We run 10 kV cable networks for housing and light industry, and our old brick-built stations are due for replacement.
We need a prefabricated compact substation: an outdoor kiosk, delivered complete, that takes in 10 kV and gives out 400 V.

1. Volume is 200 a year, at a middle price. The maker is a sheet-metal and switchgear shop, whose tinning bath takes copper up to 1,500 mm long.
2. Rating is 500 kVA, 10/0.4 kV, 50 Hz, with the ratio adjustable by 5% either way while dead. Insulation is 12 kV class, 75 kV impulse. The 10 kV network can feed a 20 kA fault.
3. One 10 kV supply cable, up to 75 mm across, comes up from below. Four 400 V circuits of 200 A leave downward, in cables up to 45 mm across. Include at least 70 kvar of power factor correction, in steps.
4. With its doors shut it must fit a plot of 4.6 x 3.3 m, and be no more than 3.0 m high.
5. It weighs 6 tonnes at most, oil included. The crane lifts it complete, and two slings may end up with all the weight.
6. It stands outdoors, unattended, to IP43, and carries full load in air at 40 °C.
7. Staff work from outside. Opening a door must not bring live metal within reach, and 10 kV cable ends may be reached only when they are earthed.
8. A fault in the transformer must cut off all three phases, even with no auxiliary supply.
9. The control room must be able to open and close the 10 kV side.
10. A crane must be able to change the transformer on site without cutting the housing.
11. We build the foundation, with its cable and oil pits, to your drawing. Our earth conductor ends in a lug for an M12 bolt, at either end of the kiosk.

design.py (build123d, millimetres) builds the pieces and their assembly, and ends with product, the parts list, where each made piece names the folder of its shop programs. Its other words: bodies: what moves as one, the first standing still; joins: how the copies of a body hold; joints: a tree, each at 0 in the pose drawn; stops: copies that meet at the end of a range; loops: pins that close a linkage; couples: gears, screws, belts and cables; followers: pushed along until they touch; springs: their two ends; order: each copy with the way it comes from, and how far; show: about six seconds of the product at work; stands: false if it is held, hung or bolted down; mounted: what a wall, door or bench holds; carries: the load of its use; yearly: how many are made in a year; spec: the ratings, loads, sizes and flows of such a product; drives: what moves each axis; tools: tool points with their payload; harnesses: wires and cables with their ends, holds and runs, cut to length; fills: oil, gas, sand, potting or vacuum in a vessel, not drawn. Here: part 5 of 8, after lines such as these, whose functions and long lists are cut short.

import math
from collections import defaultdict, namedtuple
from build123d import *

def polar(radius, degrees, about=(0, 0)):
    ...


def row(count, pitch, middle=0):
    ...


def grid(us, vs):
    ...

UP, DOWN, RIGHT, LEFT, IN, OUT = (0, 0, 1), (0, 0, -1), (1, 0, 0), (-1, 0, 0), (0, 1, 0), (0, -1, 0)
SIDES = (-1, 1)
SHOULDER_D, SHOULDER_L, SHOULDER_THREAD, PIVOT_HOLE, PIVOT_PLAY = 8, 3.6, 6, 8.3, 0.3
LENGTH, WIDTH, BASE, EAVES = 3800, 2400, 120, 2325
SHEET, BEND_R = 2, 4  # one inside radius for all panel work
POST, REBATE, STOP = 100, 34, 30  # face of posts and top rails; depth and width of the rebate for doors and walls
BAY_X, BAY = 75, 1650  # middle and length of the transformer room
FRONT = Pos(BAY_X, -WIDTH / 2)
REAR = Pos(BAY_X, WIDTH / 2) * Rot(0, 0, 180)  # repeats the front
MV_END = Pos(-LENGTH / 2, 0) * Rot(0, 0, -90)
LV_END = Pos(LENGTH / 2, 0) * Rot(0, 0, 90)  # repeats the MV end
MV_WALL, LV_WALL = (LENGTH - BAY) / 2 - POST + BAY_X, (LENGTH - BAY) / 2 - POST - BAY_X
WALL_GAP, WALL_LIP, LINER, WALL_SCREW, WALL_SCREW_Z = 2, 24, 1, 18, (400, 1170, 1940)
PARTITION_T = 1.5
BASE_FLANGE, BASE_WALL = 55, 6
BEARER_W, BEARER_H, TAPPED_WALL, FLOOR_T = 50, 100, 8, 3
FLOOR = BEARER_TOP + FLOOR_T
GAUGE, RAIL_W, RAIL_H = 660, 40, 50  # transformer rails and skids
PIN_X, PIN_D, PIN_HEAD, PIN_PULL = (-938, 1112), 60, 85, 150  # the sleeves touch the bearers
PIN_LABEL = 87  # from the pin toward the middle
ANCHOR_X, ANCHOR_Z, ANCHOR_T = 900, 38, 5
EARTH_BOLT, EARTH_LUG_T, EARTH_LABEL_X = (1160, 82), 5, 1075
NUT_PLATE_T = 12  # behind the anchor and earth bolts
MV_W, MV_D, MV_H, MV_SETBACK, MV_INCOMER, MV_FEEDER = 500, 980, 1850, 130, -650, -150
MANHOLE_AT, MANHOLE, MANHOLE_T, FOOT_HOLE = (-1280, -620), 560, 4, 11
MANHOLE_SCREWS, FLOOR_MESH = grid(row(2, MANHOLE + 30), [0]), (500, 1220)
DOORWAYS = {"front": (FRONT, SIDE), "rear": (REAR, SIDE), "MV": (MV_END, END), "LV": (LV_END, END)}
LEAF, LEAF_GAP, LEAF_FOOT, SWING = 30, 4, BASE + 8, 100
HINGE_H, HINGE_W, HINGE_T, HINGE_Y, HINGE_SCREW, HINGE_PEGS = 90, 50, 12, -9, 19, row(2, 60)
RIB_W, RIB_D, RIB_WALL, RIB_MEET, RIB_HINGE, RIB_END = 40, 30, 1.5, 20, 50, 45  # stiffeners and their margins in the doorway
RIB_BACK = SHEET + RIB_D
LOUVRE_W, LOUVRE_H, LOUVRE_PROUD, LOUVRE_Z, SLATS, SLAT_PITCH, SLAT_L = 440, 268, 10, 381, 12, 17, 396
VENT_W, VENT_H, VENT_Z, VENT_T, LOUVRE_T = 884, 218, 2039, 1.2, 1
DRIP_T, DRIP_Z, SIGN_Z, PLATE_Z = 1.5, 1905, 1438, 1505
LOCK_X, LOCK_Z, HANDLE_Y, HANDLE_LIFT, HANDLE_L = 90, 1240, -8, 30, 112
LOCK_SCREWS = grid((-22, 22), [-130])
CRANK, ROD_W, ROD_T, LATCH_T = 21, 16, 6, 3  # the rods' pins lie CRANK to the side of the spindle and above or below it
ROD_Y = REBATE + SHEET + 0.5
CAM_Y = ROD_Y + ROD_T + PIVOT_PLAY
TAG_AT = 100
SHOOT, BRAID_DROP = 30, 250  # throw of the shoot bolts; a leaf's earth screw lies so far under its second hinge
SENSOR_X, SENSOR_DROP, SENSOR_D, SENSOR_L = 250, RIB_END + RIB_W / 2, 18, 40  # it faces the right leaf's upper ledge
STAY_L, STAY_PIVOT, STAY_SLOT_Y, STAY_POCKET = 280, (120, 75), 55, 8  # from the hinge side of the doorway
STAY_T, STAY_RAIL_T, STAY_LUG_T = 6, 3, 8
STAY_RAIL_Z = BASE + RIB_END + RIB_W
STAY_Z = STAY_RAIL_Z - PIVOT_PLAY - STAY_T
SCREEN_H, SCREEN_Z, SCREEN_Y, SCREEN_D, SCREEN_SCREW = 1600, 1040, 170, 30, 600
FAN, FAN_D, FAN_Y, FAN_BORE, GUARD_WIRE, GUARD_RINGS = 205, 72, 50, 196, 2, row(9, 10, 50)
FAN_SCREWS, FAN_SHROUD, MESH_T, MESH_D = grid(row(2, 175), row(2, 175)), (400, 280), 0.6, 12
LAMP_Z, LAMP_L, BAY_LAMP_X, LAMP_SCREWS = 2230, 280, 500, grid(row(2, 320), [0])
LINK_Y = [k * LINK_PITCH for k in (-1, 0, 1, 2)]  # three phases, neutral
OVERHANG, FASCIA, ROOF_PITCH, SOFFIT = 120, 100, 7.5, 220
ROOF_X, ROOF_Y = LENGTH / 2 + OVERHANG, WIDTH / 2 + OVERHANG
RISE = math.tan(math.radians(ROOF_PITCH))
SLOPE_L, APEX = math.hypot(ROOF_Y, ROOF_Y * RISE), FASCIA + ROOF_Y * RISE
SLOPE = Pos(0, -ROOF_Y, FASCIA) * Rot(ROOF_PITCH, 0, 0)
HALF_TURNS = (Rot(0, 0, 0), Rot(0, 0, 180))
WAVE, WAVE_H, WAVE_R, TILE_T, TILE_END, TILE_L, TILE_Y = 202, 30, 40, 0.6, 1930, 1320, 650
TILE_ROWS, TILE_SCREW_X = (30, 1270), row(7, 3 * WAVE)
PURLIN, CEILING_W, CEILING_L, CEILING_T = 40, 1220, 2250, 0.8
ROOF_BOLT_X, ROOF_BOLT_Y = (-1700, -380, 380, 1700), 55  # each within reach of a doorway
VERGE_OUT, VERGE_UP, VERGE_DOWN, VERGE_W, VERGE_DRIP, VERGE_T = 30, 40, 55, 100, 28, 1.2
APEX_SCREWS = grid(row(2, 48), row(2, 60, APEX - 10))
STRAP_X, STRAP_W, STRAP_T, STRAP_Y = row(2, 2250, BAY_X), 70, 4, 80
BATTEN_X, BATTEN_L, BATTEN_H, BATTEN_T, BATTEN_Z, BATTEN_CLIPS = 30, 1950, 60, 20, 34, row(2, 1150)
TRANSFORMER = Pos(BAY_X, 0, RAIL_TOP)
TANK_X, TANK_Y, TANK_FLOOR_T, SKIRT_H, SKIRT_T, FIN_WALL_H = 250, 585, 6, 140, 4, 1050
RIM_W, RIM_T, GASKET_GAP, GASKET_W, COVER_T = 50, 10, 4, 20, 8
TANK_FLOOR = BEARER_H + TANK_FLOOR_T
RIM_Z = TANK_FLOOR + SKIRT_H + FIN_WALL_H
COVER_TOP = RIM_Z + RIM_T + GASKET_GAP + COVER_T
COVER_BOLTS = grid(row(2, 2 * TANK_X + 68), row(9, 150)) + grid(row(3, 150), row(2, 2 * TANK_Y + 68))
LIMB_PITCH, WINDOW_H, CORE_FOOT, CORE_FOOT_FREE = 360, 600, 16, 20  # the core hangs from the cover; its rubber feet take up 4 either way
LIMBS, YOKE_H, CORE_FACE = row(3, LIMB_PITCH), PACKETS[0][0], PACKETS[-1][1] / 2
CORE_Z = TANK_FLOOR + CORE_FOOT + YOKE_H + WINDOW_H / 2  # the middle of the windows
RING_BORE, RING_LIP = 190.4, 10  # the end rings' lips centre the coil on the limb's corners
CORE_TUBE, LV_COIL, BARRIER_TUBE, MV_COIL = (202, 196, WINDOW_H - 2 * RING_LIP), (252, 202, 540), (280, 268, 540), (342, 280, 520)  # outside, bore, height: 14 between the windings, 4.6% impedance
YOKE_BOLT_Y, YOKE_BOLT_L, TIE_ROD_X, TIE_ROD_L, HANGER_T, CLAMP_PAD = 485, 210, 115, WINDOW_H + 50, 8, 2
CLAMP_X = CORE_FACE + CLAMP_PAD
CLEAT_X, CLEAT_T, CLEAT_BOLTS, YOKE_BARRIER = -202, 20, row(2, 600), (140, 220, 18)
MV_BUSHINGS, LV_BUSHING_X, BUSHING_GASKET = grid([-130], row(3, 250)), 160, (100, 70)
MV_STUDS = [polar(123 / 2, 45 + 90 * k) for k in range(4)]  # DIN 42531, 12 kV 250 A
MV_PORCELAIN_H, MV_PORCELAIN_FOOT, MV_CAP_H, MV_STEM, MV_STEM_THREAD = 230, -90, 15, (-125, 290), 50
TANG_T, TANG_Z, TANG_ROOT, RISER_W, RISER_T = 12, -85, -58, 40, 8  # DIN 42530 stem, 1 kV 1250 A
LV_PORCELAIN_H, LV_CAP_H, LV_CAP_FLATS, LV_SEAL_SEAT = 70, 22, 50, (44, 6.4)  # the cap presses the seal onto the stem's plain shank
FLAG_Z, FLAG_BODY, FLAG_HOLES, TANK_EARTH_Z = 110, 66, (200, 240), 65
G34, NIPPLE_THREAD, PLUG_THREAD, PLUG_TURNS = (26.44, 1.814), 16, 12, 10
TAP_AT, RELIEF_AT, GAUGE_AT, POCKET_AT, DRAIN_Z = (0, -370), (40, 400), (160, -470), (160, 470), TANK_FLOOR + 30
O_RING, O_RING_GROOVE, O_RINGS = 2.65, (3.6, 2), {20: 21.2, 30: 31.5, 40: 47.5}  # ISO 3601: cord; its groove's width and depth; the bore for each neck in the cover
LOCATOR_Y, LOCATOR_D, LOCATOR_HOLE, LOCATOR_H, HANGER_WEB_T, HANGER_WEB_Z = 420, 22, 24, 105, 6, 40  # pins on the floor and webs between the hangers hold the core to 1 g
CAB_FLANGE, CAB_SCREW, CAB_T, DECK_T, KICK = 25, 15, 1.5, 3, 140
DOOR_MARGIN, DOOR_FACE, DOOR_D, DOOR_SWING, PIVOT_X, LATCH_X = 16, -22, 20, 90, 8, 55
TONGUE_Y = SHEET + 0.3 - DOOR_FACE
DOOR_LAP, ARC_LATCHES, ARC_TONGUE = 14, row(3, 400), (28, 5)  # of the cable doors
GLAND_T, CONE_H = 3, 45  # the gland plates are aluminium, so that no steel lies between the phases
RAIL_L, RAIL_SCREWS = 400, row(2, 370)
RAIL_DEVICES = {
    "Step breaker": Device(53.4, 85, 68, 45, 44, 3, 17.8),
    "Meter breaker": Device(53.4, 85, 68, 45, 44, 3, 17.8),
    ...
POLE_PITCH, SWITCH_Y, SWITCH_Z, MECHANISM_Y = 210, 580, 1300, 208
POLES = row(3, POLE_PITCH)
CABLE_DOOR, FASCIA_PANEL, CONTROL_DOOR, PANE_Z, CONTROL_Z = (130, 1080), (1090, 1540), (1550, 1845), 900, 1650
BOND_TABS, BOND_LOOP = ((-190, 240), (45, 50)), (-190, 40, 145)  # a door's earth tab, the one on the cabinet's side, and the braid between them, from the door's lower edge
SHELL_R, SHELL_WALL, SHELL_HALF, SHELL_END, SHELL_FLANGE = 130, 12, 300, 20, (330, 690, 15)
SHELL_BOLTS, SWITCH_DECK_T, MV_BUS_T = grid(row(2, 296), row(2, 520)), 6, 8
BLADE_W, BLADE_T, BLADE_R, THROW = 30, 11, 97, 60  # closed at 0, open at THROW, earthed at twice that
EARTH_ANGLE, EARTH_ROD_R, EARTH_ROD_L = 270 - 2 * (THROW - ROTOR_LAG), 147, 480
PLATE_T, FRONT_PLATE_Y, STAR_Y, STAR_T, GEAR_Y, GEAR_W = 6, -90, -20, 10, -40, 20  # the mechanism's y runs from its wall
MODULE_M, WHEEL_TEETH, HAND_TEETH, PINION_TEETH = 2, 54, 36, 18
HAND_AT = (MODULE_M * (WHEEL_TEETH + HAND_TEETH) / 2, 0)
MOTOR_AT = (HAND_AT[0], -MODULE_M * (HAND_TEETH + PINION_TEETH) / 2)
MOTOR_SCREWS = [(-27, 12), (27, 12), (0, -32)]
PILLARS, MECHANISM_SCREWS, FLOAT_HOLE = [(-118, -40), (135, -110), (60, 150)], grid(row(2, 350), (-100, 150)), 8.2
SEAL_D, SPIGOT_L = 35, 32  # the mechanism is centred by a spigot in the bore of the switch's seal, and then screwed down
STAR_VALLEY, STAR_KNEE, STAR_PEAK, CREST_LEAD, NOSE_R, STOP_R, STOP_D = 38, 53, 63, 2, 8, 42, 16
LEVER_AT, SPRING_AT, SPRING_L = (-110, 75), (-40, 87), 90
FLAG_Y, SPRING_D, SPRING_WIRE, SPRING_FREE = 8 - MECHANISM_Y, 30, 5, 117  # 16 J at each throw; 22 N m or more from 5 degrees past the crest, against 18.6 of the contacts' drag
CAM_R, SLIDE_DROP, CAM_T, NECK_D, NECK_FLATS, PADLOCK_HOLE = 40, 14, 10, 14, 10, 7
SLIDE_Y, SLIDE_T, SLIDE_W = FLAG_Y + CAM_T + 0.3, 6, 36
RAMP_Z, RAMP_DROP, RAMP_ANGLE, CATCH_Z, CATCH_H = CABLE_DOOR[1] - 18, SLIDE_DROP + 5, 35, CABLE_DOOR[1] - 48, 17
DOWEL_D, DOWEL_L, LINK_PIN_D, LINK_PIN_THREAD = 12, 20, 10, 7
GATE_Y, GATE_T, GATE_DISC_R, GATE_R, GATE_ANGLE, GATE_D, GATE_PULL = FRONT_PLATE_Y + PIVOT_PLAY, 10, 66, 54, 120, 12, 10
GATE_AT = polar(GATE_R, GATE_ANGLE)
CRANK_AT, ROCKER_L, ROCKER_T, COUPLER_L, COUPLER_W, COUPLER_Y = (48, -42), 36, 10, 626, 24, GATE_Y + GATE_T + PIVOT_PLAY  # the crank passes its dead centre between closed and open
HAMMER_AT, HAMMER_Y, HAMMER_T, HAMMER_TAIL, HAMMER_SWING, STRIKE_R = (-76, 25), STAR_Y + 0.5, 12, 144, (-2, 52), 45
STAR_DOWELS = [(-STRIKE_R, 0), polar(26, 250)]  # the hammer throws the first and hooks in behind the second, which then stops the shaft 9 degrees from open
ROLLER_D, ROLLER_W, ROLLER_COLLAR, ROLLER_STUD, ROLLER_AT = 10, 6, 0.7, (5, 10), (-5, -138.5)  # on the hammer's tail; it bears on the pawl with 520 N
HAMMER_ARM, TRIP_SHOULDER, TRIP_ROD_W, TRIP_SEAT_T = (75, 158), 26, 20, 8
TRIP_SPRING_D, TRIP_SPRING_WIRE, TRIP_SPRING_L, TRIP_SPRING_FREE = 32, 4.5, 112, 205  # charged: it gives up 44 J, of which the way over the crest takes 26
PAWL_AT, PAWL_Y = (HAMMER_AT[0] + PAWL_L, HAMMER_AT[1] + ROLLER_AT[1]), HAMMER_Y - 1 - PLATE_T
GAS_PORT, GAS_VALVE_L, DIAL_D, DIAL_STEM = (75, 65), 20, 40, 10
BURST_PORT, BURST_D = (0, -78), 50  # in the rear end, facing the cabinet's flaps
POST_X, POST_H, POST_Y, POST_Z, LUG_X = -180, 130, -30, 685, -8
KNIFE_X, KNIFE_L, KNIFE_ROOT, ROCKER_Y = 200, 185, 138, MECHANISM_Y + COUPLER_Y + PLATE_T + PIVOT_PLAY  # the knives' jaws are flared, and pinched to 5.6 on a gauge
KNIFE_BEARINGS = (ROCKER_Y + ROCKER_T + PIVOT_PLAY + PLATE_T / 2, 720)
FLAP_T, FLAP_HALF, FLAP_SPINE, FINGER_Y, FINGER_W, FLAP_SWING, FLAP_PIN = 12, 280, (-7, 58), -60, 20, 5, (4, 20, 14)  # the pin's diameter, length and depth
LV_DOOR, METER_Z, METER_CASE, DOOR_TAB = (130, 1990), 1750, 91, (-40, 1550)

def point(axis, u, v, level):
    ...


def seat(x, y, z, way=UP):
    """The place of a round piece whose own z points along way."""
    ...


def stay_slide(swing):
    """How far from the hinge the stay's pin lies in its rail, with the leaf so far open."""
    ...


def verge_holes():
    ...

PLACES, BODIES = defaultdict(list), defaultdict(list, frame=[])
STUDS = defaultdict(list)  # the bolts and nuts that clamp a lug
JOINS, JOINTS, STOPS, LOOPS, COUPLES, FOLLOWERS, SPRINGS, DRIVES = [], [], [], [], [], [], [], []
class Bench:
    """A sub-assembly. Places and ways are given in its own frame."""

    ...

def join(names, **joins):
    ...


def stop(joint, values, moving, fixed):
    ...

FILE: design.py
def lay_fittings(kiosk):
    kiosk.put("Manhole cover", Pos(*MANHOLE_AT, FLOOR))
    kiosk.screw("Bolt M6x10", *[Pos(*MANHOLE_AT) * Pos(x, y, FLOOR + MANHOLE_T) for x, y in MANHOLE_SCREWS])
    for end in (kiosk.at(MV_END), kiosk.at(LV_END)):
        end.put("Anchor bracket", *[Pos(s * ANCHOR_X, 0) for s in SIDES], way=OUT)
        end.put("Earth lug", Pos(EARTH_BOLT[0], 0, EARTH_BOLT[1]), way=OUT)
        end.screw("Bolt M12x25", *[seat(s * ANCHOR_X, -ANCHOR_T, ANCHOR_Z, OUT) for s in SIDES])
        end.screw("Bolt M12x45", seat(EARTH_BOLT[0], -EARTH_LUG_T, EARTH_BOLT[1], OUT), travel=60)  # the faces under both its lugs are bare and greased
        STUDS["earth terminal"] += end.screw("Nut M12", seat(EARTH_BOLT[0], BASE_WALL + NUT_PLATE_T, EARTH_BOLT[1], IN), travel=60, then=[(-100, 0, 0), (0, 0, -BASE)])
    for k, (end, face, s, name) in enumerate(zip((MV_END, LV_END), (FRONT, REAR), SIDES, ("front fan", "rear fan")), 1):
        kiosk.at(end).put("Earth label", *[Pos(u * EARTH_LABEL_X, 0, BASE / 2) for u in sorted({s, 1})], way=OUT, glue=[f"End channel-{k}"])
        kiosk.at(face).put("Lifting label", *[Pos(s * (BAY_X - x + u * PIN_LABEL), 0, BASE / 2) for x, u in zip(PIN_X, SIDES)], way=OUT, glue=[f"Long channel-{k}"])
        fan = kiosk.at(face * seat(0, FAN_Y, VENT_Z, IN))
        unit = fan.step([fan.copy("Fan frame"), fan.copy("Fan rotor", body=name)])
        fan.screw("Tapping screw 4.8x13", *[Pos(x, y, 5) for x, y in FAN_SCREWS], travel=100)
        fan.joint(name, "hinge", "frame", (0, 0, 30), UP)
        DRIVES.append({"joint": name, "by": unit, "rated": 0.1, "peak": 0.15, "speed": 15600, "brake": False})
    for face, doorway in DOORWAYS.values():
        kiosk.at(face).screw("Door sensor", seat(SENSOR_X, REBATE + SHEET, doorway.top - SENSOR_DROP, IN))


def lay_lamps(kiosk):
    for place in (seat(BAY_X - BAY / 2 - PARTITION_T, 0, LAMP_Z, LEFT), seat(BAY_X - BAY / 2, BAY_LAMP_X, LAMP_Z, RIGHT), seat(BAY_X + BAY / 2 + PARTITION_T, 0, LAMP_Z, RIGHT)):
        kiosk.at(place).put("Lamp")
        kiosk.at(place).screw("Tapping screw 4.8x13", *[Pos(x, y, 3) for x, y in LAMP_SCREWS], travel=80)


def lay_guards(kiosk):
    for face in (kiosk.at(FRONT), kiosk.at(REAR)):
        halves = [face.at(Pos(0, SCREEN_Y, SCREEN_Z) * turn) for turn in (Rot(180, 0, 0), Rot(0, 0, 180))]
        for half in halves:
            face.step([half.copy("Screen")], UP, 2200)
        for half in halves:
            half.screw("Tapping screw 5.5x16", seat(PARTITION_T, WALL_SCREW, SCREEN_SCREW, RIGHT), *[seat(BAY / 2 - PARTITION_T, WALL_SCREW, s * SCREEN_SCREW, LEFT) for s in SIDES], travel=300, then=[(0, SCREEN_D, 0)])


def lay_walls(kiosk):
    for face, s, side in ((FRONT, 1, "front"), (REAR, -1, "rear")):
        for room, wide, u in (("MV", MV_WALL, -s), ("LV", LV_WALL, s)):
            wall = kiosk.at(face * Pos(u * (BAY + wide) / 2, 0))
            wall.put(f"{room} liner", way=OUT)
            group = wall.aside()
            group.put(f"{room} wall insulation", way=IN, glue=group.put(f"{room} wall"))
            wall.take(f"{side} {room} wall", group, OUT)  # the gap round it is filled with sealant
            for x in row(2, wide - 2 * WALL_SCREW):
                wall.screw("Tapping screw 5.5x16", *[seat(x, REBATE + SHEET + PARTITION_T * (x * u < 0), z, IN) for z in WALL_SCREW_Z], travel=120, then=[(-x, 0, 0)])


def lay_lock(door, doorway, name, raised):
    """Swing handle, cam and two rods. Gives the joint values at which the leaf is free."""
    lock, turn, lift = door.at(Pos(LOCK_X, 0, LOCK_Z)), f"{name} lock", f"{name} handle"
    arm, behind = Pos(0, HANDLE_Y) * Rot(-raised, 0, 0), [(300, 0, 0), (0, doorway.room, 0)]
    case, spindle, handle = lock.step([lock.copy("Lock case"), lock.copy("Lock spindle", body=turn), lock.copy("Lock handle", arm, lift)], OUT)
    lock.screw("Cap screw M6x10", *[seat(x, SHEET, z, IN) for x, z in LOCK_SCREWS], travel=52, then=behind)
    free = {lift: HANDLE_LIFT - raised}
    lock.joint(turn, "hinge", door.body, (0, 10, 0), IN, (0, 90), after=dict(free), holds_by=[spindle, case])
    lock.joint(lift, "hinge", turn, (0, HANDLE_Y, 0), LEFT, (-raised, HANDLE_LIFT - raised), holds_by=[handle, spindle])
    stop(turn, (0, 90), spindle, case)
    stop(lift, (-raised, HANDLE_LIFT - raised), handle, spindle)
    for s, piece, which, z in zip(SIDES, ("Lower lock rod", f"{doorway.name} lock rod"), ("lower", "upper"), guide_heights(doorway)):
        rod = f"{name} {which} rod"
        lock.put(piece, Pos(s * CRANK, ROD_Y, s * CRANK) * Rot(0, 90 - 90 * s, 0), way=(0, 0, -s), travel=80, then=[(0, doorway.room + 2, 0)], body=rod)
        lock.joint(rod, "hinge", turn, (s * CRANK, CAM_Y, s * CRANK), IN)
        LOOPS.append({"between": [door.body, rod], "type": "slot", "at": lock.spot(s * CRANK, ROD_Y + ROD_T / 2, z - LOCK_Z + s * CRANK), "axis": lock.way(IN), "along": UP})
    lock.put("Lock cam", Pos(0, CAM_Y), way=IN, travel=12, then=behind, body=turn)
    lock.screw("Bolt M6x10", seat(0, CAM_Y + LATCH_T, 0, IN), travel=12, then=behind, body=turn)
    for s, which in zip(SIDES, ("lower", "upper")):
        lock.screw("Shoulder screw", seat(s * CRANK, ROD_Y + ROD_T, s * CRANK, IN), travel=12, then=behind, body=f"{name} {which} rod")
    if raised:
        tie, tag = lock.at(arm * Pos(0, 0, -TAG_AT)), "key tag"
        group = tie.aside(body=tag)
        pouch = group.put("Key tag", Rot(raised, 0, 0))
        group.steps.append({"put": [group.copy("Tag tie", linked=pouch)], "in_place": "threaded"})
        tie.take(tag, group, DOWN, 40)
        tie.joint(tag, "slide", door.body, (0, 0, 0), DOWN, (0, 40), loose=True)  # it is slipped off the handle and taken away
    return {**free, turn: 90}


def lay_shoot_bolts(door, doorway, name, stile):
    for which, z, s in (("lower", BASE + RIB_END, 1), ("upper", doorway.top - RIB_END, -1)):
        unit, slide = door.at(Pos(-RIB_MEET - RIB_W / 2, RIB_BACK, z) * Rot(0, 90 - 90 * s, 0)), f"{name} {which} bolt"
        round_the_edge = [(0, 0, 100), (200 * s, 0, 0), (0, -200, 0)]
        barrel, bolt = unit.step([unit.copy("Shoot bolt barrel", weld=[stile]), unit.copy("Shoot bolt", body=slide)], IN, 10, round_the_edge)
        unit.joint(slide, "slide", door.body, (0, 10, 50), UP, (0, SHOOT), holds_by=[bolt, barrel])
        stop(slide, (0, SHOOT), bolt, barrel)
    return {f"{name} {which} bolt": SHOOT for which in ("lower", "upper")}


def ledge_heights(doorway):
    return BASE + RIB_END + RIB_W / 2, doorway.top - RIB_END - RIB_W / 2


def guide_heights(doorway):
    return [z - 10 * s for z, s in zip(ledge_heights(doorway), SIDES)]


def lay_doorway(face, doorway, name, raised):
    kind, free = doorway.name, {}
    seal = face.put(f"{kind} door seal", Pos(0, REBATE), way=OUT, glue=[f"{kind} sill-{len(PLACES[f'{kind} door seal']) + 1}"])
    for s, hand in zip(SIDES, ("left", "right")):
        door = face.aside(body=f"{name} {hand} door")
        skin = door.put(f"{kind} {hand} leaf")
        ledges = door.put(f"{kind} leaf ledge", *[Pos(s * (doorway.half + RIB_MEET - RIB_HINGE) / 2, SHEET, z) * Rot(0, 90, 0) for z in ledge_heights(doorway)], way=IN, weld=skin)
        stiles = door.put(f"{kind} leaf stile", *[Pos(s * x, SHEET, (BASE + doorway.top) / 2) for x in (RIB_MEET + RIB_W / 2, doorway.half - RIB_HINGE - RIB_W / 2)], way=IN, weld=skin + ledges)
        rail = door.put("Stay rail", Pos(s * (doorway.half - (stay_slide(0) + stay_slide(SWING)) / 2 - 1), STAY_SLOT_Y, STAY_RAIL_Z + STAY_RAIL_T * (s < 0)) * Rot(0, 90 - 90 * s, 0), way=IN, weld=ledges[:1])
        door.put("Door louvre", Pos(s * doorway.louvre, -LOUVRE_PROUD, LOUVRE_Z), way=OUT, weld=skin)
        if s < 0:
            door.put(f"{kind} room plate", Pos(doorway.plate, 0, PLATE_Z), way=OUT, glue=skin)
        else:
            for u, z, tube in zip(SIDES, guide_heights(doorway), ledges):
                door.put("Rod guide", Pos(LOCK_X + u * CRANK, 0, z), way=IN, weld=[tube])
            door.put("Hazard sign", Pos(doorway.sign, 0, SIGN_Z), way=OUT, glue=skin)
        door.put("Filter mat", Pos(s * doorway.louvre, SHEET, LOUVRE_Z), way=IN, glue=skin)  # on hook-and-loop tape, so that it can be changed
        for z in doorway.hinges:
            place = Pos(s * doorway.half, 0, z) * Rot(0, 90 - 90 * s, 0)
            door.step([face.copy("Hinge frame half", place), door.copy("Hinge leaf half", place)], OUT)
        door.screw("Cap screw M8x10", *[seat(s * (doorway.half - HINGE_SCREW), SHEET, z, IN) for z in doorway.hinges], travel=60)
        bond = door.screw("Tapping screw 4.8x13", seat(s * (doorway.half - RIB_HINGE - RIB_W / 2), RIB_BACK, doorway.hinges[1] - BRAID_DROP, IN))
        post, arm = (s * (doorway.half - STAY_PIVOT[0]), STAY_PIVOT[1], STAY_Z), f"{name} {hand} stay"
        stay = face.at(Pos(post) * Rot(0, 0, math.degrees(math.atan2(STAY_SLOT_Y - STAY_PIVOT[1], s * (STAY_PIVOT[0] - stay_slide(0))))))
        stay.put("Stay", travel=30, body=arm)
        stay.screw("Stay pivot", Pos(0, 0, -PIVOT_PLAY))
        face.take(door.body, door, OUT, 150)
        fixings = face.screw("Cap screw M8x10", *[seat(s * (doorway.half + HINGE_SCREW), SHEET, z, IN) for z in doorway.hinges], travel=115, then=[(-s * 30, 0, 0), (0, doorway.room, 0)])
        STUDS[door.body] = fixings[1:2] + bond
        pin = face.step([stay.copy("Shoulder screw", Pos(STAY_L, 0, STAY_T), arm)], UP, 30, [(0, doorway.room, 0)] * (s > 0))
        hung = Bench(face.frame, door.body, face.steps)
        free[hand] = lay_lock(hung, doorway, name, raised) if s > 0 else lay_shoot_bolts(hung, doorway, name, stiles[0])
        if s < 0:
            hung.put(f"{kind} astragal seal", Pos(0, REBATE), way=OUT, glue=skin)
        face.joint(arm, "hinge", "frame", post, UP)
        LOOPS.append({"between": [door.body, arm], "type": "slot", "at": stay.spot(STAY_L, 0, STAY_T + 2), "axis": UP, "along": face.way(RIGHT)})
        stop(door.body, [0], *skin, *seal)
        stop(door.body, [SWING], *pin, *rail)
    face.joint(f"{name} right door", "hinge", "frame", (doorway.half, HINGE_Y, doorway.hinges[1]), UP, (0, SWING), after=free["right"], holds_by="hand")  # lock or shoot bolts hold a leaf shut, and its stay holds it open
    face.joint(f"{name} left door", "hinge", "frame", (-doorway.half, HINGE_Y, doorway.hinges[1]), DOWN, (0, SWING), after={**free["right"], f"{name} right door": SWING, **free["left"]}, holds_by="hand")


def lay_doors(kiosk):
    for name, (face, doorway) in DOORWAYS.items():
        lay_doorway(kiosk.at(face), doorway, name, HANDLE_LIFT if name == "front" else 0)


def lay_roof(kiosk):
    roof = kiosk.aside(Pos(0, 0, EAVES))
    halves = [roof.at(turn) for turn in HALF_TURNS]
    beams = halves[0].put("Eave beam", Pos(0, -ROOF_Y))
    gables = [half.put("Gable", Pos(ROOF_X, 0), way=RIGHT, travel=300, weld=beams)[0] for half in halves]
    beams += halves[1].put("Eave beam", Pos(0, -ROOF_Y), way=OUT, travel=300, weld=gables)
    for half, beam in zip(halves, beams):
        half.put("Weld nut", *[Pos(x, ROOF_BOLT_Y - WIDTH / 2, SHEET) for x in ROOF_BOLT_X], weld=[beam])
        half.put("Lifting strap", *[Pos(x, STRAP_Y - ROOF_Y) for x in STRAP_X], way=DOWN, weld=[beam])
    ceilings = roof.put("Ceiling", *[Pos(x, 0, SHEET) for x in row(3, CEILING_W)], travel=300, weld=beams)
    trusses = [roof.put("Truss", Pos(x, 0, SHEET + CEILING_T), weld=ceilings[k:k + 2])[0] for k, x in enumerate(row(2, CEILING_W))]
    for x, ceiling in zip(row(3, CEILING_W), ceilings):
        roof.put("Roof insulation", Pos(x, 0, SHEET + CEILING_T), travel=300, glue=[ceiling])
    for half in halves:
        half.at(SLOPE).put("Purlin", Pos(0, TILE_ROWS[1], -PURLIN), weld=trusses + gables)
    for half in halves:
        half.at(SLOPE).put("Middle wave sheet", Pos(0, TILE_Y))
        half.at(SLOPE).put("Outer wave sheet", *[Pos(0, TILE_Y) * turn for turn in HALF_TURNS])
    roof.put("Ridge cap", Pos(0, 0, APEX + (WAVE_H + TILE_T) * math.hypot(1, RISE)))  # under it the troughs' ends are turned up by hand
    for half, side in zip(halves, ("front", "rear")):
        half.at(SLOPE).screw("Tapping screw 5.5x45", *[Pos(x, y, WAVE_H + TILE_T * (1 + (y == TILE_ROWS[1]))) for x, y in grid(TILE_SCREW_X, TILE_ROWS)], travel=60)  # with bonded sealing washers
        for u, piece, turn in zip((1, -1), ("Right verge", "Left verge"), HALF_TURNS):
            group = half.aside()
            group.put("Verge cap", Pos(u * ROOF_X, -ROOF_Y - VERGE_T / 2, FASCIA) * turn, way=OUT, weld=group.put(piece, SLOPE * Pos(u * ROOF_X, 0)))
            half.take(f"{side} {piece.lower()}", group, (u, 0, 0), 15, [(0, 0, 300)])
        fascia = half.at(Pos(BATTEN_X, -ROOF_Y, BATTEN_Z))
        fascia.put("Batten", way=OUT)
        fascia.put("Batten plate", *[Pos(x, -BATTEN_T) for x in BATTEN_CLIPS], way=OUT)
        fascia.screw("Tapping screw 4.8x32", *[seat(x, -BATTEN_T - SHEET, 0, OUT) for x in BATTEN_CLIPS], travel=50)
    for half in halves:
        half.put("Apex cap", Pos(ROOF_X + VERGE_OUT, 0, APEX), way=RIGHT)
        half.screw("Tapping screw 4.8x13", *[seat(ROOF_X + VERGE_T, y, z, RIGHT) for y, z in verge_holes()], *[seat(ROOF_X + VERGE_OUT + VERGE_T, y, z, RIGHT) for y, z in APEX_SCREWS])
    kiosk.take("roof", roof, UP, 400)
    kiosk.screw("Bolt M10x20", *[seat(x, y, EAVES - SHEET, DOWN) for x, y in grid(ROOF_BOLT_X, row(2, WIDTH - 2 * ROOF_BOLT_Y))], travel=165)  # through the opened doors


TANK, GLAZE, CORE_STEEL = "#6f7f78 paint", "#5a2f1e", "grain-oriented electrical steel"
TAP_CHANGER = "off-circuit rotary tap switch 10 kV 63 A, 5 positions with detent"


def lay_tank(unit):
    floor = unit.put("Tank floor", Pos(0, 0, BEARER_H))
    unit.put("Skid", *[turn * Pos(0, GAUGE / 2) for turn in HALF_TURNS], way=DOWN, weld=floor)
    unit.put("Core locator", *[Pos(x, y, TANK_FLOOR) for x, y in grid(row(2, 2 * TIE_ROD_X), row(2, 2 * LOCATOR_Y))], weld=floor)
    skirts = unit.put("Drain skirt", Pos(0, 0, TANK_FLOOR), weld=floor)
    skirts += unit.put("Tank skirt", Pos(0, 0, TANK_FLOOR) * HALF_TURNS[1], weld=floor + skirts)
    drain = unit.at(seat(0, 0.5 - TANK_Y - SKIRT_T, DRAIN_Z, OUT))
    drain.put("Drain nipple", weld=skirts[:1])
    walls = unit.put("Long fin wall", *[turn * Pos(TANK_X, 0, TANK_FLOOR + SKIRT_H) * Rot(0, 0, -90) for turn in HALF_TURNS], weld=skirts)
    for turn, skirt in zip(HALF_TURNS, skirts[::-1]):
        walls += unit.put("Short fin wall", turn * Pos(0, TANK_Y, TANK_FLOOR + SKIRT_H), travel=FIN_WALL_H + 50, weld=[skirt] + walls[:2])
    unit.put("Gasket stop", Pos(0, 0, RIM_Z + RIM_T), weld=unit.put("Tank rim", Pos(0, 0, RIM_Z), weld=walls))
    unit.put("Core foot", *[Pos(0, y, TANK_FLOOR) for y in row(2, GAUGE)], travel=COVER_TOP, glue=floor)
    unit.put("Tank gasket", Pos(0, 0, RIM_Z + RIM_T))
    valve, lever = drain.step([drain.copy("Drain valve", Pos(0, 0, 38)), drain.copy("Drain lever", Pos(0, 0, 69), "drain valve")])
    drain.joint("drain valve", "hinge", "frame", (0, 20, 69), OUT, (0, 90), holds_by=[lever, valve])
    stop("drain valve", (0, 90), lever, valve)
    drain.screw("Drain plug", Pos(0, 0, 100), body="drain plug")
    drain.joint("drain plug", "screw", "frame", (0, 0, 100), UP, (0, 360 * PLUG_TURNS), pitch=G34[1], comes_out=True)
    drain_side = unit.at(Pos(0, 0.5 - TANK_Y - SKIRT_T))
    drain_side.put("Rating plate", Pos(-150, 0, TANK_FLOOR + SKIRT_H / 2), way=OUT, glue=skirts[:1])
    for piece, y, way in (("Bolt M12x35", 30 - BASE_WALL, OUT), ("Nut M12", 30, IN)):  # the faces under its lugs are bare and greased
        STUDS["tank earth"] += unit.screw(piece, seat(0, y - GAUGE / 2, TANK_EARTH_Z, way), travel=40)


def lay_cover(cover):
    plate = cover.put("Tank cover")
    cover.put("Cover lug", *[Pos(0, y) for y in row(2, 1040)], weld=plate)
    for turn in HALF_TURNS:
        end = cover.at(turn * Pos(0, YOKE_BOLT_Y, CORE_Z + (WINDOW_H + BASE) / 2 - COVER_TOP))
        hangers = end.put("Core hanger", *[Pos(x, 0) for x in row(2, 2 * CLAMP_X - HANGER_T)], way=DOWN, weld=plate)
        end.put("Hanger web", Pos(0, 15), way=IN, weld=plate + hangers)
    high, low = [Pos(*at) for at in MV_BUSHINGS], [Pos(LV_BUSHING_X, y) for y in LINK_Y]
    cover.put("Bushing stud", *[place * Pos(*stud) for place in high for stud in MV_STUDS], weld=plate)
    cover.put("Bushing gasket", *high, *low)
    cover.put("MV porcelain", *high, travel=150)
    for turn, s in zip(HALF_TURNS, (1, -1)):
        cover.put("Bushing clamp", *[place * Pos(0, 0, 25) * turn for place in high], travel=25, then=[(100 * s, 0, 0)])
        cover.screw("Nut M10", *[place * Pos(x, y, 31) for place in high for x, y in MV_STUDS if s * x > 0], then=[(100 * s, 0, 0)])
    cover.put("MV stem", *high, way=DOWN, travel=400)
    cover.screw("Nut M12", *[place * seat(0, 0, MV_PORCELAIN_FOOT, DOWN) for place in high], travel=50)
    cover.put("MV stem seal", *[place * Pos(0, 0, MV_PORCELAIN_H) for place in high])
    cover.put("MV bushing cap", *[place * Pos(0, 0, MV_PORCELAIN_H) for place in high])
    cover.screw("Nut M12", *[place * Pos(0, 0, MV_PORCELAIN_H + MV_CAP_H) for place in high], travel=50)
    STUDS["bushing"] = cover.screw("Nut M12", *[place * Pos(0, 0, MV_PORCELAIN_H + MV_CAP_H + 12) for place in high], travel=50)
    cover.put("LV porcelain", *low)
    cover.put("LV lower porcelain", *low, way=DOWN)
    cover.put("LV stem", *low, way=DOWN, travel=250)
    cover.put("Stem seal", *[place * Pos(0, 0, LV_PORCELAIN_H) for place in low])
    for piece, z in (("LV bushing cap", LV_PORCELAIN_H), ("Stem nut", FLAG_Z - 15)):  # the nut locks the flag
        cover.screw(piece, *[place * Pos(0, 0, z) for place in low], travel=100)
    cover.screw("Bushing flag", *low, travel=100)
    for piece, at, neck in (("Relief valve", RELIEF_AT, 30), ("Oil gauge", GAUGE_AT, 30), ("Thermometer pocket", POCKET_AT, 20)):
        cover.put(f"O-ring {O_RINGS[neck]}", Pos(*at, O_RING_GROOVE[1] / 2))
        cover.screw(piece, Pos(*at), travel=150)
    tap = cover.at(Pos(*TAP_AT))
    tap.put(f"O-ring {O_RINGS[40]}", Pos(0, 0, -COVER_T - O_RING_GROOVE[1] / 2), way=DOWN)
    switch, knob = tap.step([tap.copy("Tap changer"), tap.copy("Tap changer knob", body="tap changer")], DOWN)
    tap.screw("Tap changer nut", Location(), travel=70)
    tap.joint("tap changer", "hinge", "frame", (0, 0, 0), UP, (-30, 30), holds_by=[knob, switch])


def lay_yoke_bolts(core, s):
    places = grid(row(2, 2 * YOKE_BOLT_Y), [s * (WINDOW_H + BASE) / 2])
    core.screw("Yoke bolt", *[seat(CLAMP_X + BASE_WALL, y, z, RIGHT) for y, z in places], travel=300)
    core.screw("Nut M16", *[seat(-CLAMP_X - BASE_WALL, y, z, LEFT) for y, z in places], travel=60)


def lay_yoke_clamps(core, name, places, way):
    for k, place in enumerate(places, 1):
        clamp = core.aside(place)
        clamp.put("Clamp insulation", way=LEFT, glue=clamp.put("Yoke clamp"))
        core.take(f"{name} yoke clamp {k}", clamp, way, 400)

def lay_active_part(core):
    """Its frame lies in the middle of the core's windows."""
    sill, head, drop = Pos(0, 0, -WINDOW_H / 2), Pos(0, 0, WINDOW_H / 2), WINDOW_H + 100
    yoke = core.put("Core yoke", Rot(180, 0, 0))
    limbs = core.put("Outer limb", *[turn * Pos(0, LIMB_PITCH) for turn in HALF_TURNS], travel=300, glue=yoke) + core.put("Middle limb", travel=300, glue=yoke)  # the sheets interleave in step laps, and are varnished
    lay_yoke_clamps(core, "lower", [sill * turn * Pos(CLAMP_X, 0) * Rot(180, 0, 0) for turn in HALF_TURNS], DOWN)
    lay_yoke_bolts(core, -1)
    starts, finishes = [], []
    for phase, y in zip("ABC", LIMBS):  # the coils are wound on each other, varnished and pressed by the tie rods
        seat_ring = core.put("End ring", sill * Pos(0, y), travel=drop)
        coil = core.aside(Pos(0, y))
        foil = coil.put("LV winding", Pos(0, 0, -LV_COIL[2] / 2), travel=drop, glue=seat_ring)
        starts += coil.put("Start lead", Pos(0, 0, LV_COIL[2] / 2), travel=drop, weld=foil)
        finishes += coil.put("Finish lead", Pos(0, 0, LV_COIL[2] / 2), travel=drop, weld=foil)
        coil.put("Core tube", sill * Pos(0, 0, RING_LIP), way=DOWN, travel=drop, glue=foil)
        duct = coil.put("Oil duct", Pos(0, 0, -MV_COIL[2] / 2), way=DOWN, travel=drop, glue=foil)
        barrier = coil.put("Barrier tube", Pos(0, 0, -BARRIER_TUBE[2] / 2), way=DOWN, travel=drop, glue=duct)
        wire = coil.put("MV winding", Pos(0, 0, -MV_COIL[2] / 2), way=DOWN, travel=drop, glue=seat_ring + barrier)
        core.take(f"coil {phase}", coil, UP, drop)
        core.put("End ring", head * Pos(0, y) * Rot(180, 0, 0), travel=200, glue=foil + wire)
    for phase, lead in zip("ABC", finishes):
        core.put(f"Coil lead {phase}", Pos(0, 0, LV_COIL[2] / 2), solder=[lead])
    core.put("Star bar", Pos(0, 0, LV_COIL[2] / 2), travel=400, solder=starts)
    yoke = core.put("Core yoke", travel=400, glue=limbs)
    core.put("Yoke barrier", head * Pos(*TAP_AT, YOKE_H), glue=yoke)
    ties = grid(row(2, 2 * TIE_ROD_X), row(2, LIMB_PITCH))
    core.screw("Tie rod", *[Pos(x, y, TIE_ROD_L / 2) for x, y in ties], travel=drop)
    core.screw("Nut M12", *[seat(x, y, -WINDOW_H / 2 - BASE_WALL, DOWN) for x, y in ties])
    lay_yoke_clamps(core, "upper", [head * turn * Pos(CLAMP_X, 0) for turn in HALF_TURNS], UP)
    core.screw("Nut M12", *[Pos(x, y, WINDOW_H / 2 + BASE_WALL) for x, y in ties])
    core.put("Lead cleat", head * Pos(0, 0, BASE))
    core.screw("Bolt M6x30", *[head * Pos(-TIE_ROD_X, y, BASE + CLEAT_T) for y in CLEAT_BOLTS])
    STUDS["core earth"] = core.screw("Bolt M6x10", head * Pos(TIE_ROD_X, CLEAT_BOLTS[1], BASE))
    cover = core.aside(Pos(0, 0, COVER_TOP - CORE_Z))
    lay_cover(cover)
    core.take("tank cover", cover, UP, 450)
    lay_yoke_bolts(core, 1)
    core.bolt("Bar bolt M12x40", "Nut M12", TANG_T + RISER_T, *[seat(LV_BUSHING_X + s * (TANG_T / 2 + RISER_T), y, COVER_TOP + TANG_Z - CORE_Z, (s, 0, 0)) for y, s in zip(LINK_Y, (1, 1, 1, -1))])


def lay_transformer(kiosk):
    unit = kiosk.aside(TRANSFORMER)
    lay_tank(unit)
    core = unit.aside(Pos(0, 0, CORE_Z))
    lay_active_part(core)
    unit.take("active part", core, UP, COVER_TOP)
    unit.screw("Bolt M10x25", *[Pos(x, y, COVER_TOP) for x, y in COVER_BOLTS])
    kiosk.take("transformer", unit, UP, EAVES)
    for s in SIDES:
        kiosk.at(TRANSFORMER).screw("Bolt M12x25", *[Pos(x, s * GAUGE / 2, BASE_WALL) for x in row(2, GAUGE)], then=[(0, s * WIDTH / 2, 0)])


MODULE = ("PA6-GF30 V0", "light grey plastic")


def lay_shell(cabinet, wide, deep, bottom, left, right):
    """Bottom and sides, spot-welded. Gives the sides."""
    floor = cabinet.put(bottom)
    return cabinet.put(left, Pos(-wide / 2, deep / 2), way=LEFT, weld=floor) + cabinet.put(right, Pos(wide / 2, deep / 2) * HALF_TURNS[1], way=RIGHT, weld=floor)


def lay_gland_plate(cabinet, room, y, screws, *entries):
    """entries: each kind of grommet with its places."""
    group = cabinet.aside(Pos(0, y, CAB_T))
    plate = group.put(f"{room} gland plate")
    for piece, places in entries:
        group.put(piece, *[seat(*at, GLAND_T, DOWN) for at in places], snap=plate)
    cabinet.take(f"{room} cable entry", group, UP, 300)
    cabinet.screw("Tapping screw 4.8x13", *[Pos(u, y + v, CAB_T + GLAND_T) for u, v in screws])


def lay_rail(cabinet, y, z, devices, gap):
    plate, widths = cabinet.at(seat(0, y, z, OUT)), [RAIL_DEVICES[device].wide + gap for device in devices]
    rail = plate.put("DIN rail", travel=y + 50)
    plate.screw("Tapping screw 4.8x13", *[Pos(x, 0, 1) for x in RAIL_SCREWS], travel=y + 50)
    return [plate.put(device, Pos(sum(widths[:k]) + (widths[k] - sum(widths)) / 2, 0, 2), travel=y + 50, snap=rail)[0] for k, device in enumerate(devices)]


def doors_open(room):
    return {f"{room} right door": SWING, f"{room} left door": SWING}


def lay_latch(latch, name, tongue, thick):
    barrel, knob = latch.step([latch.copy("Latch barrel"), latch.copy("Latch knob", body=name)], OUT)
    latch.screw("Latch nut", seat(0, CAB_T, 0, IN))
    latch.put(tongue, Pos(0, TONGUE_Y), way=IN, body=name)
    latch.screw("Bolt M6x10", seat(0, TONGUE_Y + thick, 0, IN), body=name)
    return knob, barrel


def lay_cabinet_door(cabinet, sides, room, name, piece, wide, span, meter=None, pane=None, freed=None):
    """A door with a pane shuts a cable chamber: three hinges and three latches hold it against an arc."""
    door, middle = cabinet.aside(Pos(0, DOOR_FACE), f"{name} door"), sum(span) / 2
    skin = door.put(piece)
    if meter:
        STUDS[door.body] = door.put("Earth tab", Pos(DOOR_TAB[0], CAB_T, DOOR_TAB[1]), way=IN, weld=skin)
        door.put(meter, seat(0, 0, METER_Z, OUT), way=OUT, snap=skin)
    else:
        (x, high), (y, low) = BOND_TABS
        STUDS[door.body] = door.put("Earth tab", Pos(x, CAB_T, span[0] + high) * Rot(0, -90, 0), way=IN, weld=skin)
        STUDS[door.body] += cabinet.put("Earth tab", Pos(SHEET - wide / 2, y, span[0] + low) * Rot(0, 0, -90) * Rot(0, 90, 0), way=RIGHT, travel=40, then=[(0, -MV_D, 0)], weld=sides[:1])
    if pane:
        door.put("Door ramp", Pos(0, 0, RAMP_Z), way=IN, weld=skin)
        door.put("Door catch", Pos(0, 0, CATCH_Z), way=IN, weld=skin)
        door.put("Door pane", Pos(0, CAB_T, pane), way=IN, glue=skin)
    heights = zip(("lower latch", "latch", "upper latch"), ARC_LATCHES) if pane else [("latch", 0)]
    latches = {f"{name} {which}": door.at(Pos(wide / 2 - LATCH_X, 0, middle + z)) for which, z in heights}
    pairs = {turn: lay_latch(latch, turn, *(("Cable door tongue", ARC_TONGUE[1]) if pane else ("Latch tongue", LATCH_T))) for turn, latch in latches.items()}
    for z in (span[0] + 60, *[middle] * bool(pane), span[1] - 60):
        place = Pos(PIVOT_X - wide / 2, 0, z)
        pin, eye = door.step([door.copy("Cabinet hinge pin", place, "frame", weld=sides[:1]), door.copy("Cabinet hinge eye", place, weld=skin)], LEFT)
    cabinet.take(door.body, door, LEFT, 17 if pane else 14, [(0, -400, 0)])
    door.joint(door.body, "hinge", "frame", tuple(place.position), DOWN, (0, DOOR_SWING), after={**doors_open(room), **(freed or {}), **dict.fromkeys(latches, 90)}, holds_by="hand")
    stop(door.body, (0, DOOR_SWING), *skin, pin)
    for turn, latch in latches.items():
        latch.joint(turn, "hinge", door.body, (0, 8, 0), OUT, (0, 90), holds_by=list(pairs[turn]))
        stop(turn, (0, 90), *pairs[turn])


RESIN = "#9a2f22 plastic"
SWITCH_MOTOR = "switchgear gear motor 24 V 60 W, 10 rpm, 20 N m, with release clutch and position switches"
LIMIT_SWITCH = "compact plunger limit switch 24 V 3 A, with lead"
TRIP_BUTTON = "latching mushroom push button 22 mm, 24 V 3 A, with lead"
TRIP_COIL = "shunt trip solenoid 24 V 100 W pulse, 60 N over 10, with cut-off contact, lead and stud M8"
GATE_LOCK = "sprung locking bolt 12, M20 x 1.5, with blocking magnet 24 V 5 W (locked without current) and emergency release by the key in its knob, with lead"
RELEASE_BUTTON = "spring-return push button 22 mm, 24 V 3 A, with lead"


def lay_fixed_contacts(unit, piece, turn):
    """Each gets its arcing tip. Gives the contacts."""
    contacts = unit.put(piece, *[Pos(0, y) for y in POLES])
    for y, contact in zip(POLES, contacts):
        unit.at(Pos(0, y) * Rot(0, turn, 0)).put("Arcing tip", way=RIGHT, solder=[contact])
    return contacts


def lay_arc_magnets(unit, contacts, turn):
    """They go in through the open side once the shell is cured."""
    for y, contact in zip(POLES, contacts):
        unit.at(Pos(0, y) * Rot(0, turn, 0)).put("Arc magnet", way=IN, travel=30, then=[(0, 0, -SHELL_R)], glue=[contact])


def lay_switch(cabinet, name):
    switch, poles = cabinet.aside(Pos(0, SWITCH_Y, SWITCH_Z)), [Pos(0, y) for y in POLES]
    contacts = lay_fixed_contacts(switch, "Lower contact", 180)
    lower = switch.put("Lower shell", way=DOWN, travel=300, overmould=contacts)
    lay_arc_magnets(switch, contacts, 180)
    switch.put("Bursting disc", seat(*point("Y", *BURST_PORT, SHELL_HALF + SHELL_END), IN), way=IN, glue=lower)
    rotor = switch.aside(body=f"{name} rotor")
    inserts = rotor.step([rotor.copy("Front stub"), rotor.copy("Rear stub"), *[rotor.copy("Switch blade", pole) for pole in poles]])
    for turn, way in zip(HALF_TURNS, (IN, OUT)):
        inserts += rotor.put("Jaw spring", *[pole * turn for pole in poles], way=way, travel=20)
    rotor.put("Switch rotor", overmould=inserts)
    for s, stub in zip(SIDES, inserts):
        place = seat(0, s * SHELL_HALF, 0, (0, s, 0))
        rotor.step([rotor.copy("Bearing inner ring", place, press=[stub]), rotor.copy("Bearing outer ring", place, "frame")], (0, s, 0))
    switch.take(rotor.body, rotor, UP, 200)
    switch.joint(rotor.body, "hinge", "frame", (0, 0, 0), IN)
    top = switch.aside()
    contacts = top.put("Earth contact", *poles) + lay_fixed_contacts(top, "Upper contact", 0)
    top.put("Earth rod", Pos(point("Y", *polar(EARTH_ROD_R, EARTH_ANGLE), 0)), way=OUT, travel=500, solder=contacts[:3])
    upper = top.put("Upper shell", way=point("Y", *polar(1, 25), 0), travel=50, then=[(0, 0, 300)], overmould=contacts)
    lay_arc_magnets(top, contacts[3:], 0)
    top.put("Gas valve", seat(*point("Y", *GAS_PORT, -SHELL_HALF - SHELL_END), OUT), way=OUT, glue=upper)
    switch.take(f"{name} upper shell", top, UP, 200)
    join(upper, glue=lower)
    switch.put("Shaft seal", seat(0, MECHANISM_Y + SPIGOT_L + 1 - SWITCH_Y, 0, IN), way=OUT, glue=lower + upper)
    cabinet.take(f"{name} load switch", switch, UP, 900)
    cabinet.screw("Bolt M6x40", *[Pos(x, SWITCH_Y + y, SWITCH_Z + SHELL_FLANGE[2]) for x, y in SHELL_BOLTS], travel=600)
    return inserts[:1]


def lay_doweled(unit, name, piece, place, dowels, body):
    """A piece for the main shaft; in the feeder its dowels are pressed into it first. Gives the piece."""
    group = unit.aside(place, body)
    part = group.put(piece)
    for dowel in dowels:
        group.at(dowel).put("Dowel", press=part)
    unit.take(name, group, OUT, 250)
    return part


def lay_interlock(unit, name, main, shaft):
    """The cable door opens only by driving the slide down, and the slide drops only into the cam's notch, at earthed. There it bolts the switch until the door is shut again."""
    lean, group = 5, unit.aside(Pos(0, SLIDE_Y), name)
    slide = group.put("Interlock slide")
    group.put("Dowel", seat(0, -CAM_T, CAM_R + DOWEL_D / 2 + 1, IN), way=OUT, press=slide)
    unit.take(name, group, (0, *polar(1, 90 + lean)), 95, [(0, -100, 0)])
    unit.steps[-1]["turn"] = {"at": unit.spot(0, SLIDE_Y + SLIDE_T / 2, FASCIA_PANEL[0] + SHEET / 2 - SWITCH_Z), "axis": unit.way(RIGHT), "angle": lean}
    unit.put("Interlock cam", Pos(0, FLAG_Y), way=OUT, body=main)
    unit.screw("Bolt M6x10", seat(0, FLAG_Y, 0, OUT), body=main)
    unit.joint(name, "slide", "frame", (0, SLIDE_Y + SLIDE_T / 2, 0), DOWN, (0, SLIDE_DROP))
    stop(name, (0, SLIDE_DROP), *slide, *shaft)
    FOLLOWERS.append({"joint": name, "between": [*slide, f"Door ramp-{len(PLACES['Interlock slide'])}"], "toward": 1})


def lay_trip_unit(unit, back, pillar, pin):
    """The lever charges the spring by the trip shaft until the pawl props the hammer. Let go, the hammer throws the star cam over its crest; its hook then bars lever and motor from closing until it is charged again."""
    at_hammer, at_pawl, eye = Pos(HAMMER_AT[0], 0, HAMMER_AT[1]), Pos(PAWL_AT[0], 0, PAWL_AT[1]), point("Y", *polar(*HAMMER_ARM, HAMMER_AT), HAMMER_Y - PIVOT_PLAY - PLATE_T / 2)
    foot, head = (eye + (0, 0, TRIP_SHOULDER + z) for z in (0, TRIP_SPRING_L))
    unit.put("Trip seat", Pos(head), way=OUT, weld=back)
    unit.put("Pawl post", at_pawl, way=OUT, weld=back)
    group = unit.aside(at_hammer, "trip hammer")
    hammer = group.put("Trip hammer", Pos(0, HAMMER_Y), way=IN, weld=group.put("Trip shaft"))
    roller = group.screw("Latch roller", seat(*point("Y", *ROLLER_AT, HAMMER_Y), OUT))
    unit.take(group.body, group, OUT)
    pawl = unit.put("Trip pawl", at_pawl * Pos(0, PAWL_Y), way=OUT, body="trip pawl")
    unit.screw("Link pin", at_pawl * seat(0, PAWL_Y + PLATE_T + PIVOT_PLAY, 0, OUT))
    spring = unit.put("Trip spring", Pos(foot), way=OUT)
    unit.put("Trip rod", Pos(eye), way=DOWN, travel=200, then=[(0, -100, 0)], body="trip rod")
    unit.screw("Link pin", seat(eye.X, HAMMER_Y, eye.Z, OUT), body=group.body)
    unit.joint("trip pawl", "hinge", "frame", point("Y", *PAWL_AT, PAWL_Y + PLATE_T / 2), OUT)
    unit.joint(group.body, "hinge", "frame", point("Y", *HAMMER_AT, HAMMER_Y), OUT, HAMMER_SWING, after={"trip flap": FLAP_SWING, "feeder switch": THROW}, holds_by=roller + pawl)
    unit.joint("trip rod", "hinge", group.body, eye, IN)
    for value, fixed in zip(HAMMER_SWING, (pillar, pin)):
        stop(group.body, [value], *hammer, fixed)
    LOOPS.append({"between": ["trip rod", "frame"], "type": "slot", "at": unit.spot(*head + (0, 0, TRIP_SEAT_T / 2)), "axis": unit.way(IN), "along": UP})
    SPRINGS.append({"copy": spring[0], "from": ["trip rod", unit.spot(*foot)], "to": ["frame", unit.spot(*head)]})


def lay_mechanism(cabinet, name, stub):
    frame, feeder = Pos(0, MECHANISM_Y, SWITCH_Z), name == "feeder"
    unit, (main, hand, motor, lever, gate) = cabinet.aside(frame), (f"{name} {part}" for part in ("switch", "hand shaft", "motor", "index lever", "gate"))
    at_hand, at_motor, at_lever = (Pos(x, 0, z) for x, z in (HAND_AT, MOTOR_AT, LEVER_AT))
    foot = (SPRING_AT[0], STAR_Y - STAR_T / 2, SPRING_AT[1])
    head = (*foot[:2], foot[2] + SPRING_L)
    back = unit.put("Mechanism back plate")
    pillars = unit.put("Pillar", *[Pos(x, 0, z) for x, z in PILLARS], way=OUT, weld=back)
    unit.put("Lever post", at_lever, way=OUT, weld=back)
    unit.put("Spring seat", Pos(head), way=OUT, weld=back)
    pin = unit.put("Stop pin", Pos(0, -PLATE_T, -STOP_R), way=OUT, weld=back)
    if feeder:
        lay_trip_unit(unit, back, pillars[0], *pin)
    unit.put("Large bush", seat(0, 0, 0, OUT), way=IN, press=back)
    unit.put("Small bush", at_hand * seat(0, 0, 0, OUT), way=IN, press=back)
    shaft = unit.put("Main shaft", way=IN, travel=250, body=main)
    cam = lay_doweled(unit, f"{name} star cam", "Star cam", Pos(0, STAR_Y), [seat(x, -STAR_T, z, IN) for x, z in STAR_DOWELS] * feeder, main)
    arm = unit.put("Index lever", at_lever * Pos(0, STAR_Y), way=OUT, body=lever)
    unit.screw("Bolt M6x10", at_lever * seat(0, STAR_Y - STAR_T - PIVOT_PLAY, 0, OUT))
    spring = unit.put("Index spring", Pos(foot), way=OUT)
    wheel = unit.put("Main gear", way=OUT, travel=250, body=main)
    unit.put("Hand shaft", at_hand, way=OUT, body=hand)
    gear = unit.put("Hand gear", at_hand, way=OUT, travel=250, body=hand)
    lay_doweled(unit, f"{name} gate disc", "Gate disc", Pos(0, GATE_Y), [seat(*point("Y", *polar(*CRANK_AT), 0), IN)] * feeder, main)
    lid, face = unit.aside(), at_motor * Pos(0, FRONT_PLATE_Y - PLATE_T)
    front = lid.put("Mechanism front plate", Pos(0, FRONT_PLATE_Y))
    lid.put("Small bush", *[seat(x, FRONT_PLATE_Y, z, OUT) for x, z in ((0, 0), HAND_AT)], way=OUT, press=front)
    drive = lid.step([lid.copy("Switch motor", face), lid.copy("Switch motor shaft", face, motor)], OUT)
    lid.screw("Cap screw M6x16", *[at_motor * seat(x, FRONT_PLATE_Y, z, IN) for x, z in MOTOR_SCREWS])
    pinion = lid.put("Motor pinion", at_motor, way=IN, body=motor, glue=drive[1:])
    lock = lid.at(seat(*point("Y", *GATE_AT, FRONT_PLATE_Y - PLATE_T), OUT))
    case, bolt = lock.step([lock.copy("Gate lock"), lock.copy("Gate bolt", body=gate)])
    lock.joint(gate, "slide", "frame", (0, 0, 0), UP, (0, GATE_PULL), holds_by=[bolt, case])
    stop(gate, (0, GATE_PULL), bolt, case)
    unit.take(f"{name} motor plate", lid, OUT, 250)
    unit.screw("Bolt M8x20", *[seat(x, FRONT_PLATE_Y - PLATE_T, z, OUT) for x, z in PILLARS])
    cabinet.take(f"{name} mechanism", unit, OUT, 300)
    cabinet.at(frame).screw("Tapping screw 5.5x16", *[seat(x, -PLATE_T, z, OUT) for x, z in MECHANISM_SCREWS], travel=250)
    lay_interlock(cabinet.at(frame), f"{name} interlock", main, shaft)
    unit.joint(main, "hinge", "frame", (0, 0, 0), IN, (0, 2 * THROW), after={gate: GATE_PULL})  # with the gate bolt in, it only closes and opens
    for joint, place in ((hand, at_hand), (motor, face), (lever, at_lever * Pos(0, STAR_Y - STAR_T / 2))):
        unit.joint(joint, "hinge", "frame", tuple(place.position), IN, (-15, 1) if joint == lever else None)
    stop(main, (0, 2 * THROW), *cam, *pin)
    COUPLES.append({"follows": hand, "drive": main, "ratio": -WHEEL_TEETH / HAND_TEETH, "between": gear + wheel})
    COUPLES.append({"follows": motor, "drive": hand, "ratio": -HAND_TEETH / PINION_TEETH, "between": pinion + gear})
    FOLLOWERS.append({"joint": lever, "between": arm + cam, "toward": 1})
    FOLLOWERS.append({"joint": f"{name} rotor", "between": stub + shaft, "pushed": True})
    SPRINGS.append({"copy": spring[0], "from": [lever, unit.spot(*foot)], "to": ["frame", unit.spot(*head)]})
    DRIVES.append({"joint": main, "by": drive, "rated": 50, "peak": 80, "speed": 20, "brake": False})


def rocker_angle(turn):
    """Where the earthing rocker points when the switch has turned so far."""
    crank = Vector(polar(CRANK_AT[0], CRANK_AT[1] - turn, (-KNIFE_X, SWITCH_Z - POST_Z)))
    return math.degrees(math.atan2(crank.Y, crank.X) - math.acos((crank.length**2 + ROCKER_L**2 - COUPLER_L**2) / (2 * crank.length * ROCKER_L)))


def lay_earthing_switch(cabinet, side):
    unit, (front, rear) = cabinet.aside(Pos(KNIFE_X, 0, POST_Z), "earthing switch"), KNIFE_BEARINGS
    shaft = unit.put("Earthing shaft")
    knives = [Pos(0, SWITCH_Y + y) * Rot(0, rocker_angle(2 * THROW) - rocker_angle(0) - 90, 0) for y in POLES]
    unit.put("Earthing knife", *knives[:2], way=IN, travel=600, solder=shaft)
    for s, y in zip(SIDES, KNIFE_BEARINGS):
        unit.put("Earthing bearing", Pos(0, y), way=(0, s, 0), travel=150, body="frame", weld=[side])
    unit.put("Earthing rocker", Pos(0, ROCKER_Y) * Rot(0, -rocker_angle(0), 0), way=OUT, weld=shaft)
    unit.put("Earthing stop", Pos(0, rear + PLATE_T + PIVOT_PLAY), way=IN, travel=150, weld=shaft)
    unit.put("Earthing knife", knives[2], way=IN, solder=shaft)
    cabinet.take("earthing switch", unit, LEFT, 100, [(0, -MV_D, 0)])
    unit.joint(unit.body, "hinge", "frame", (0, front, 0), OUT)
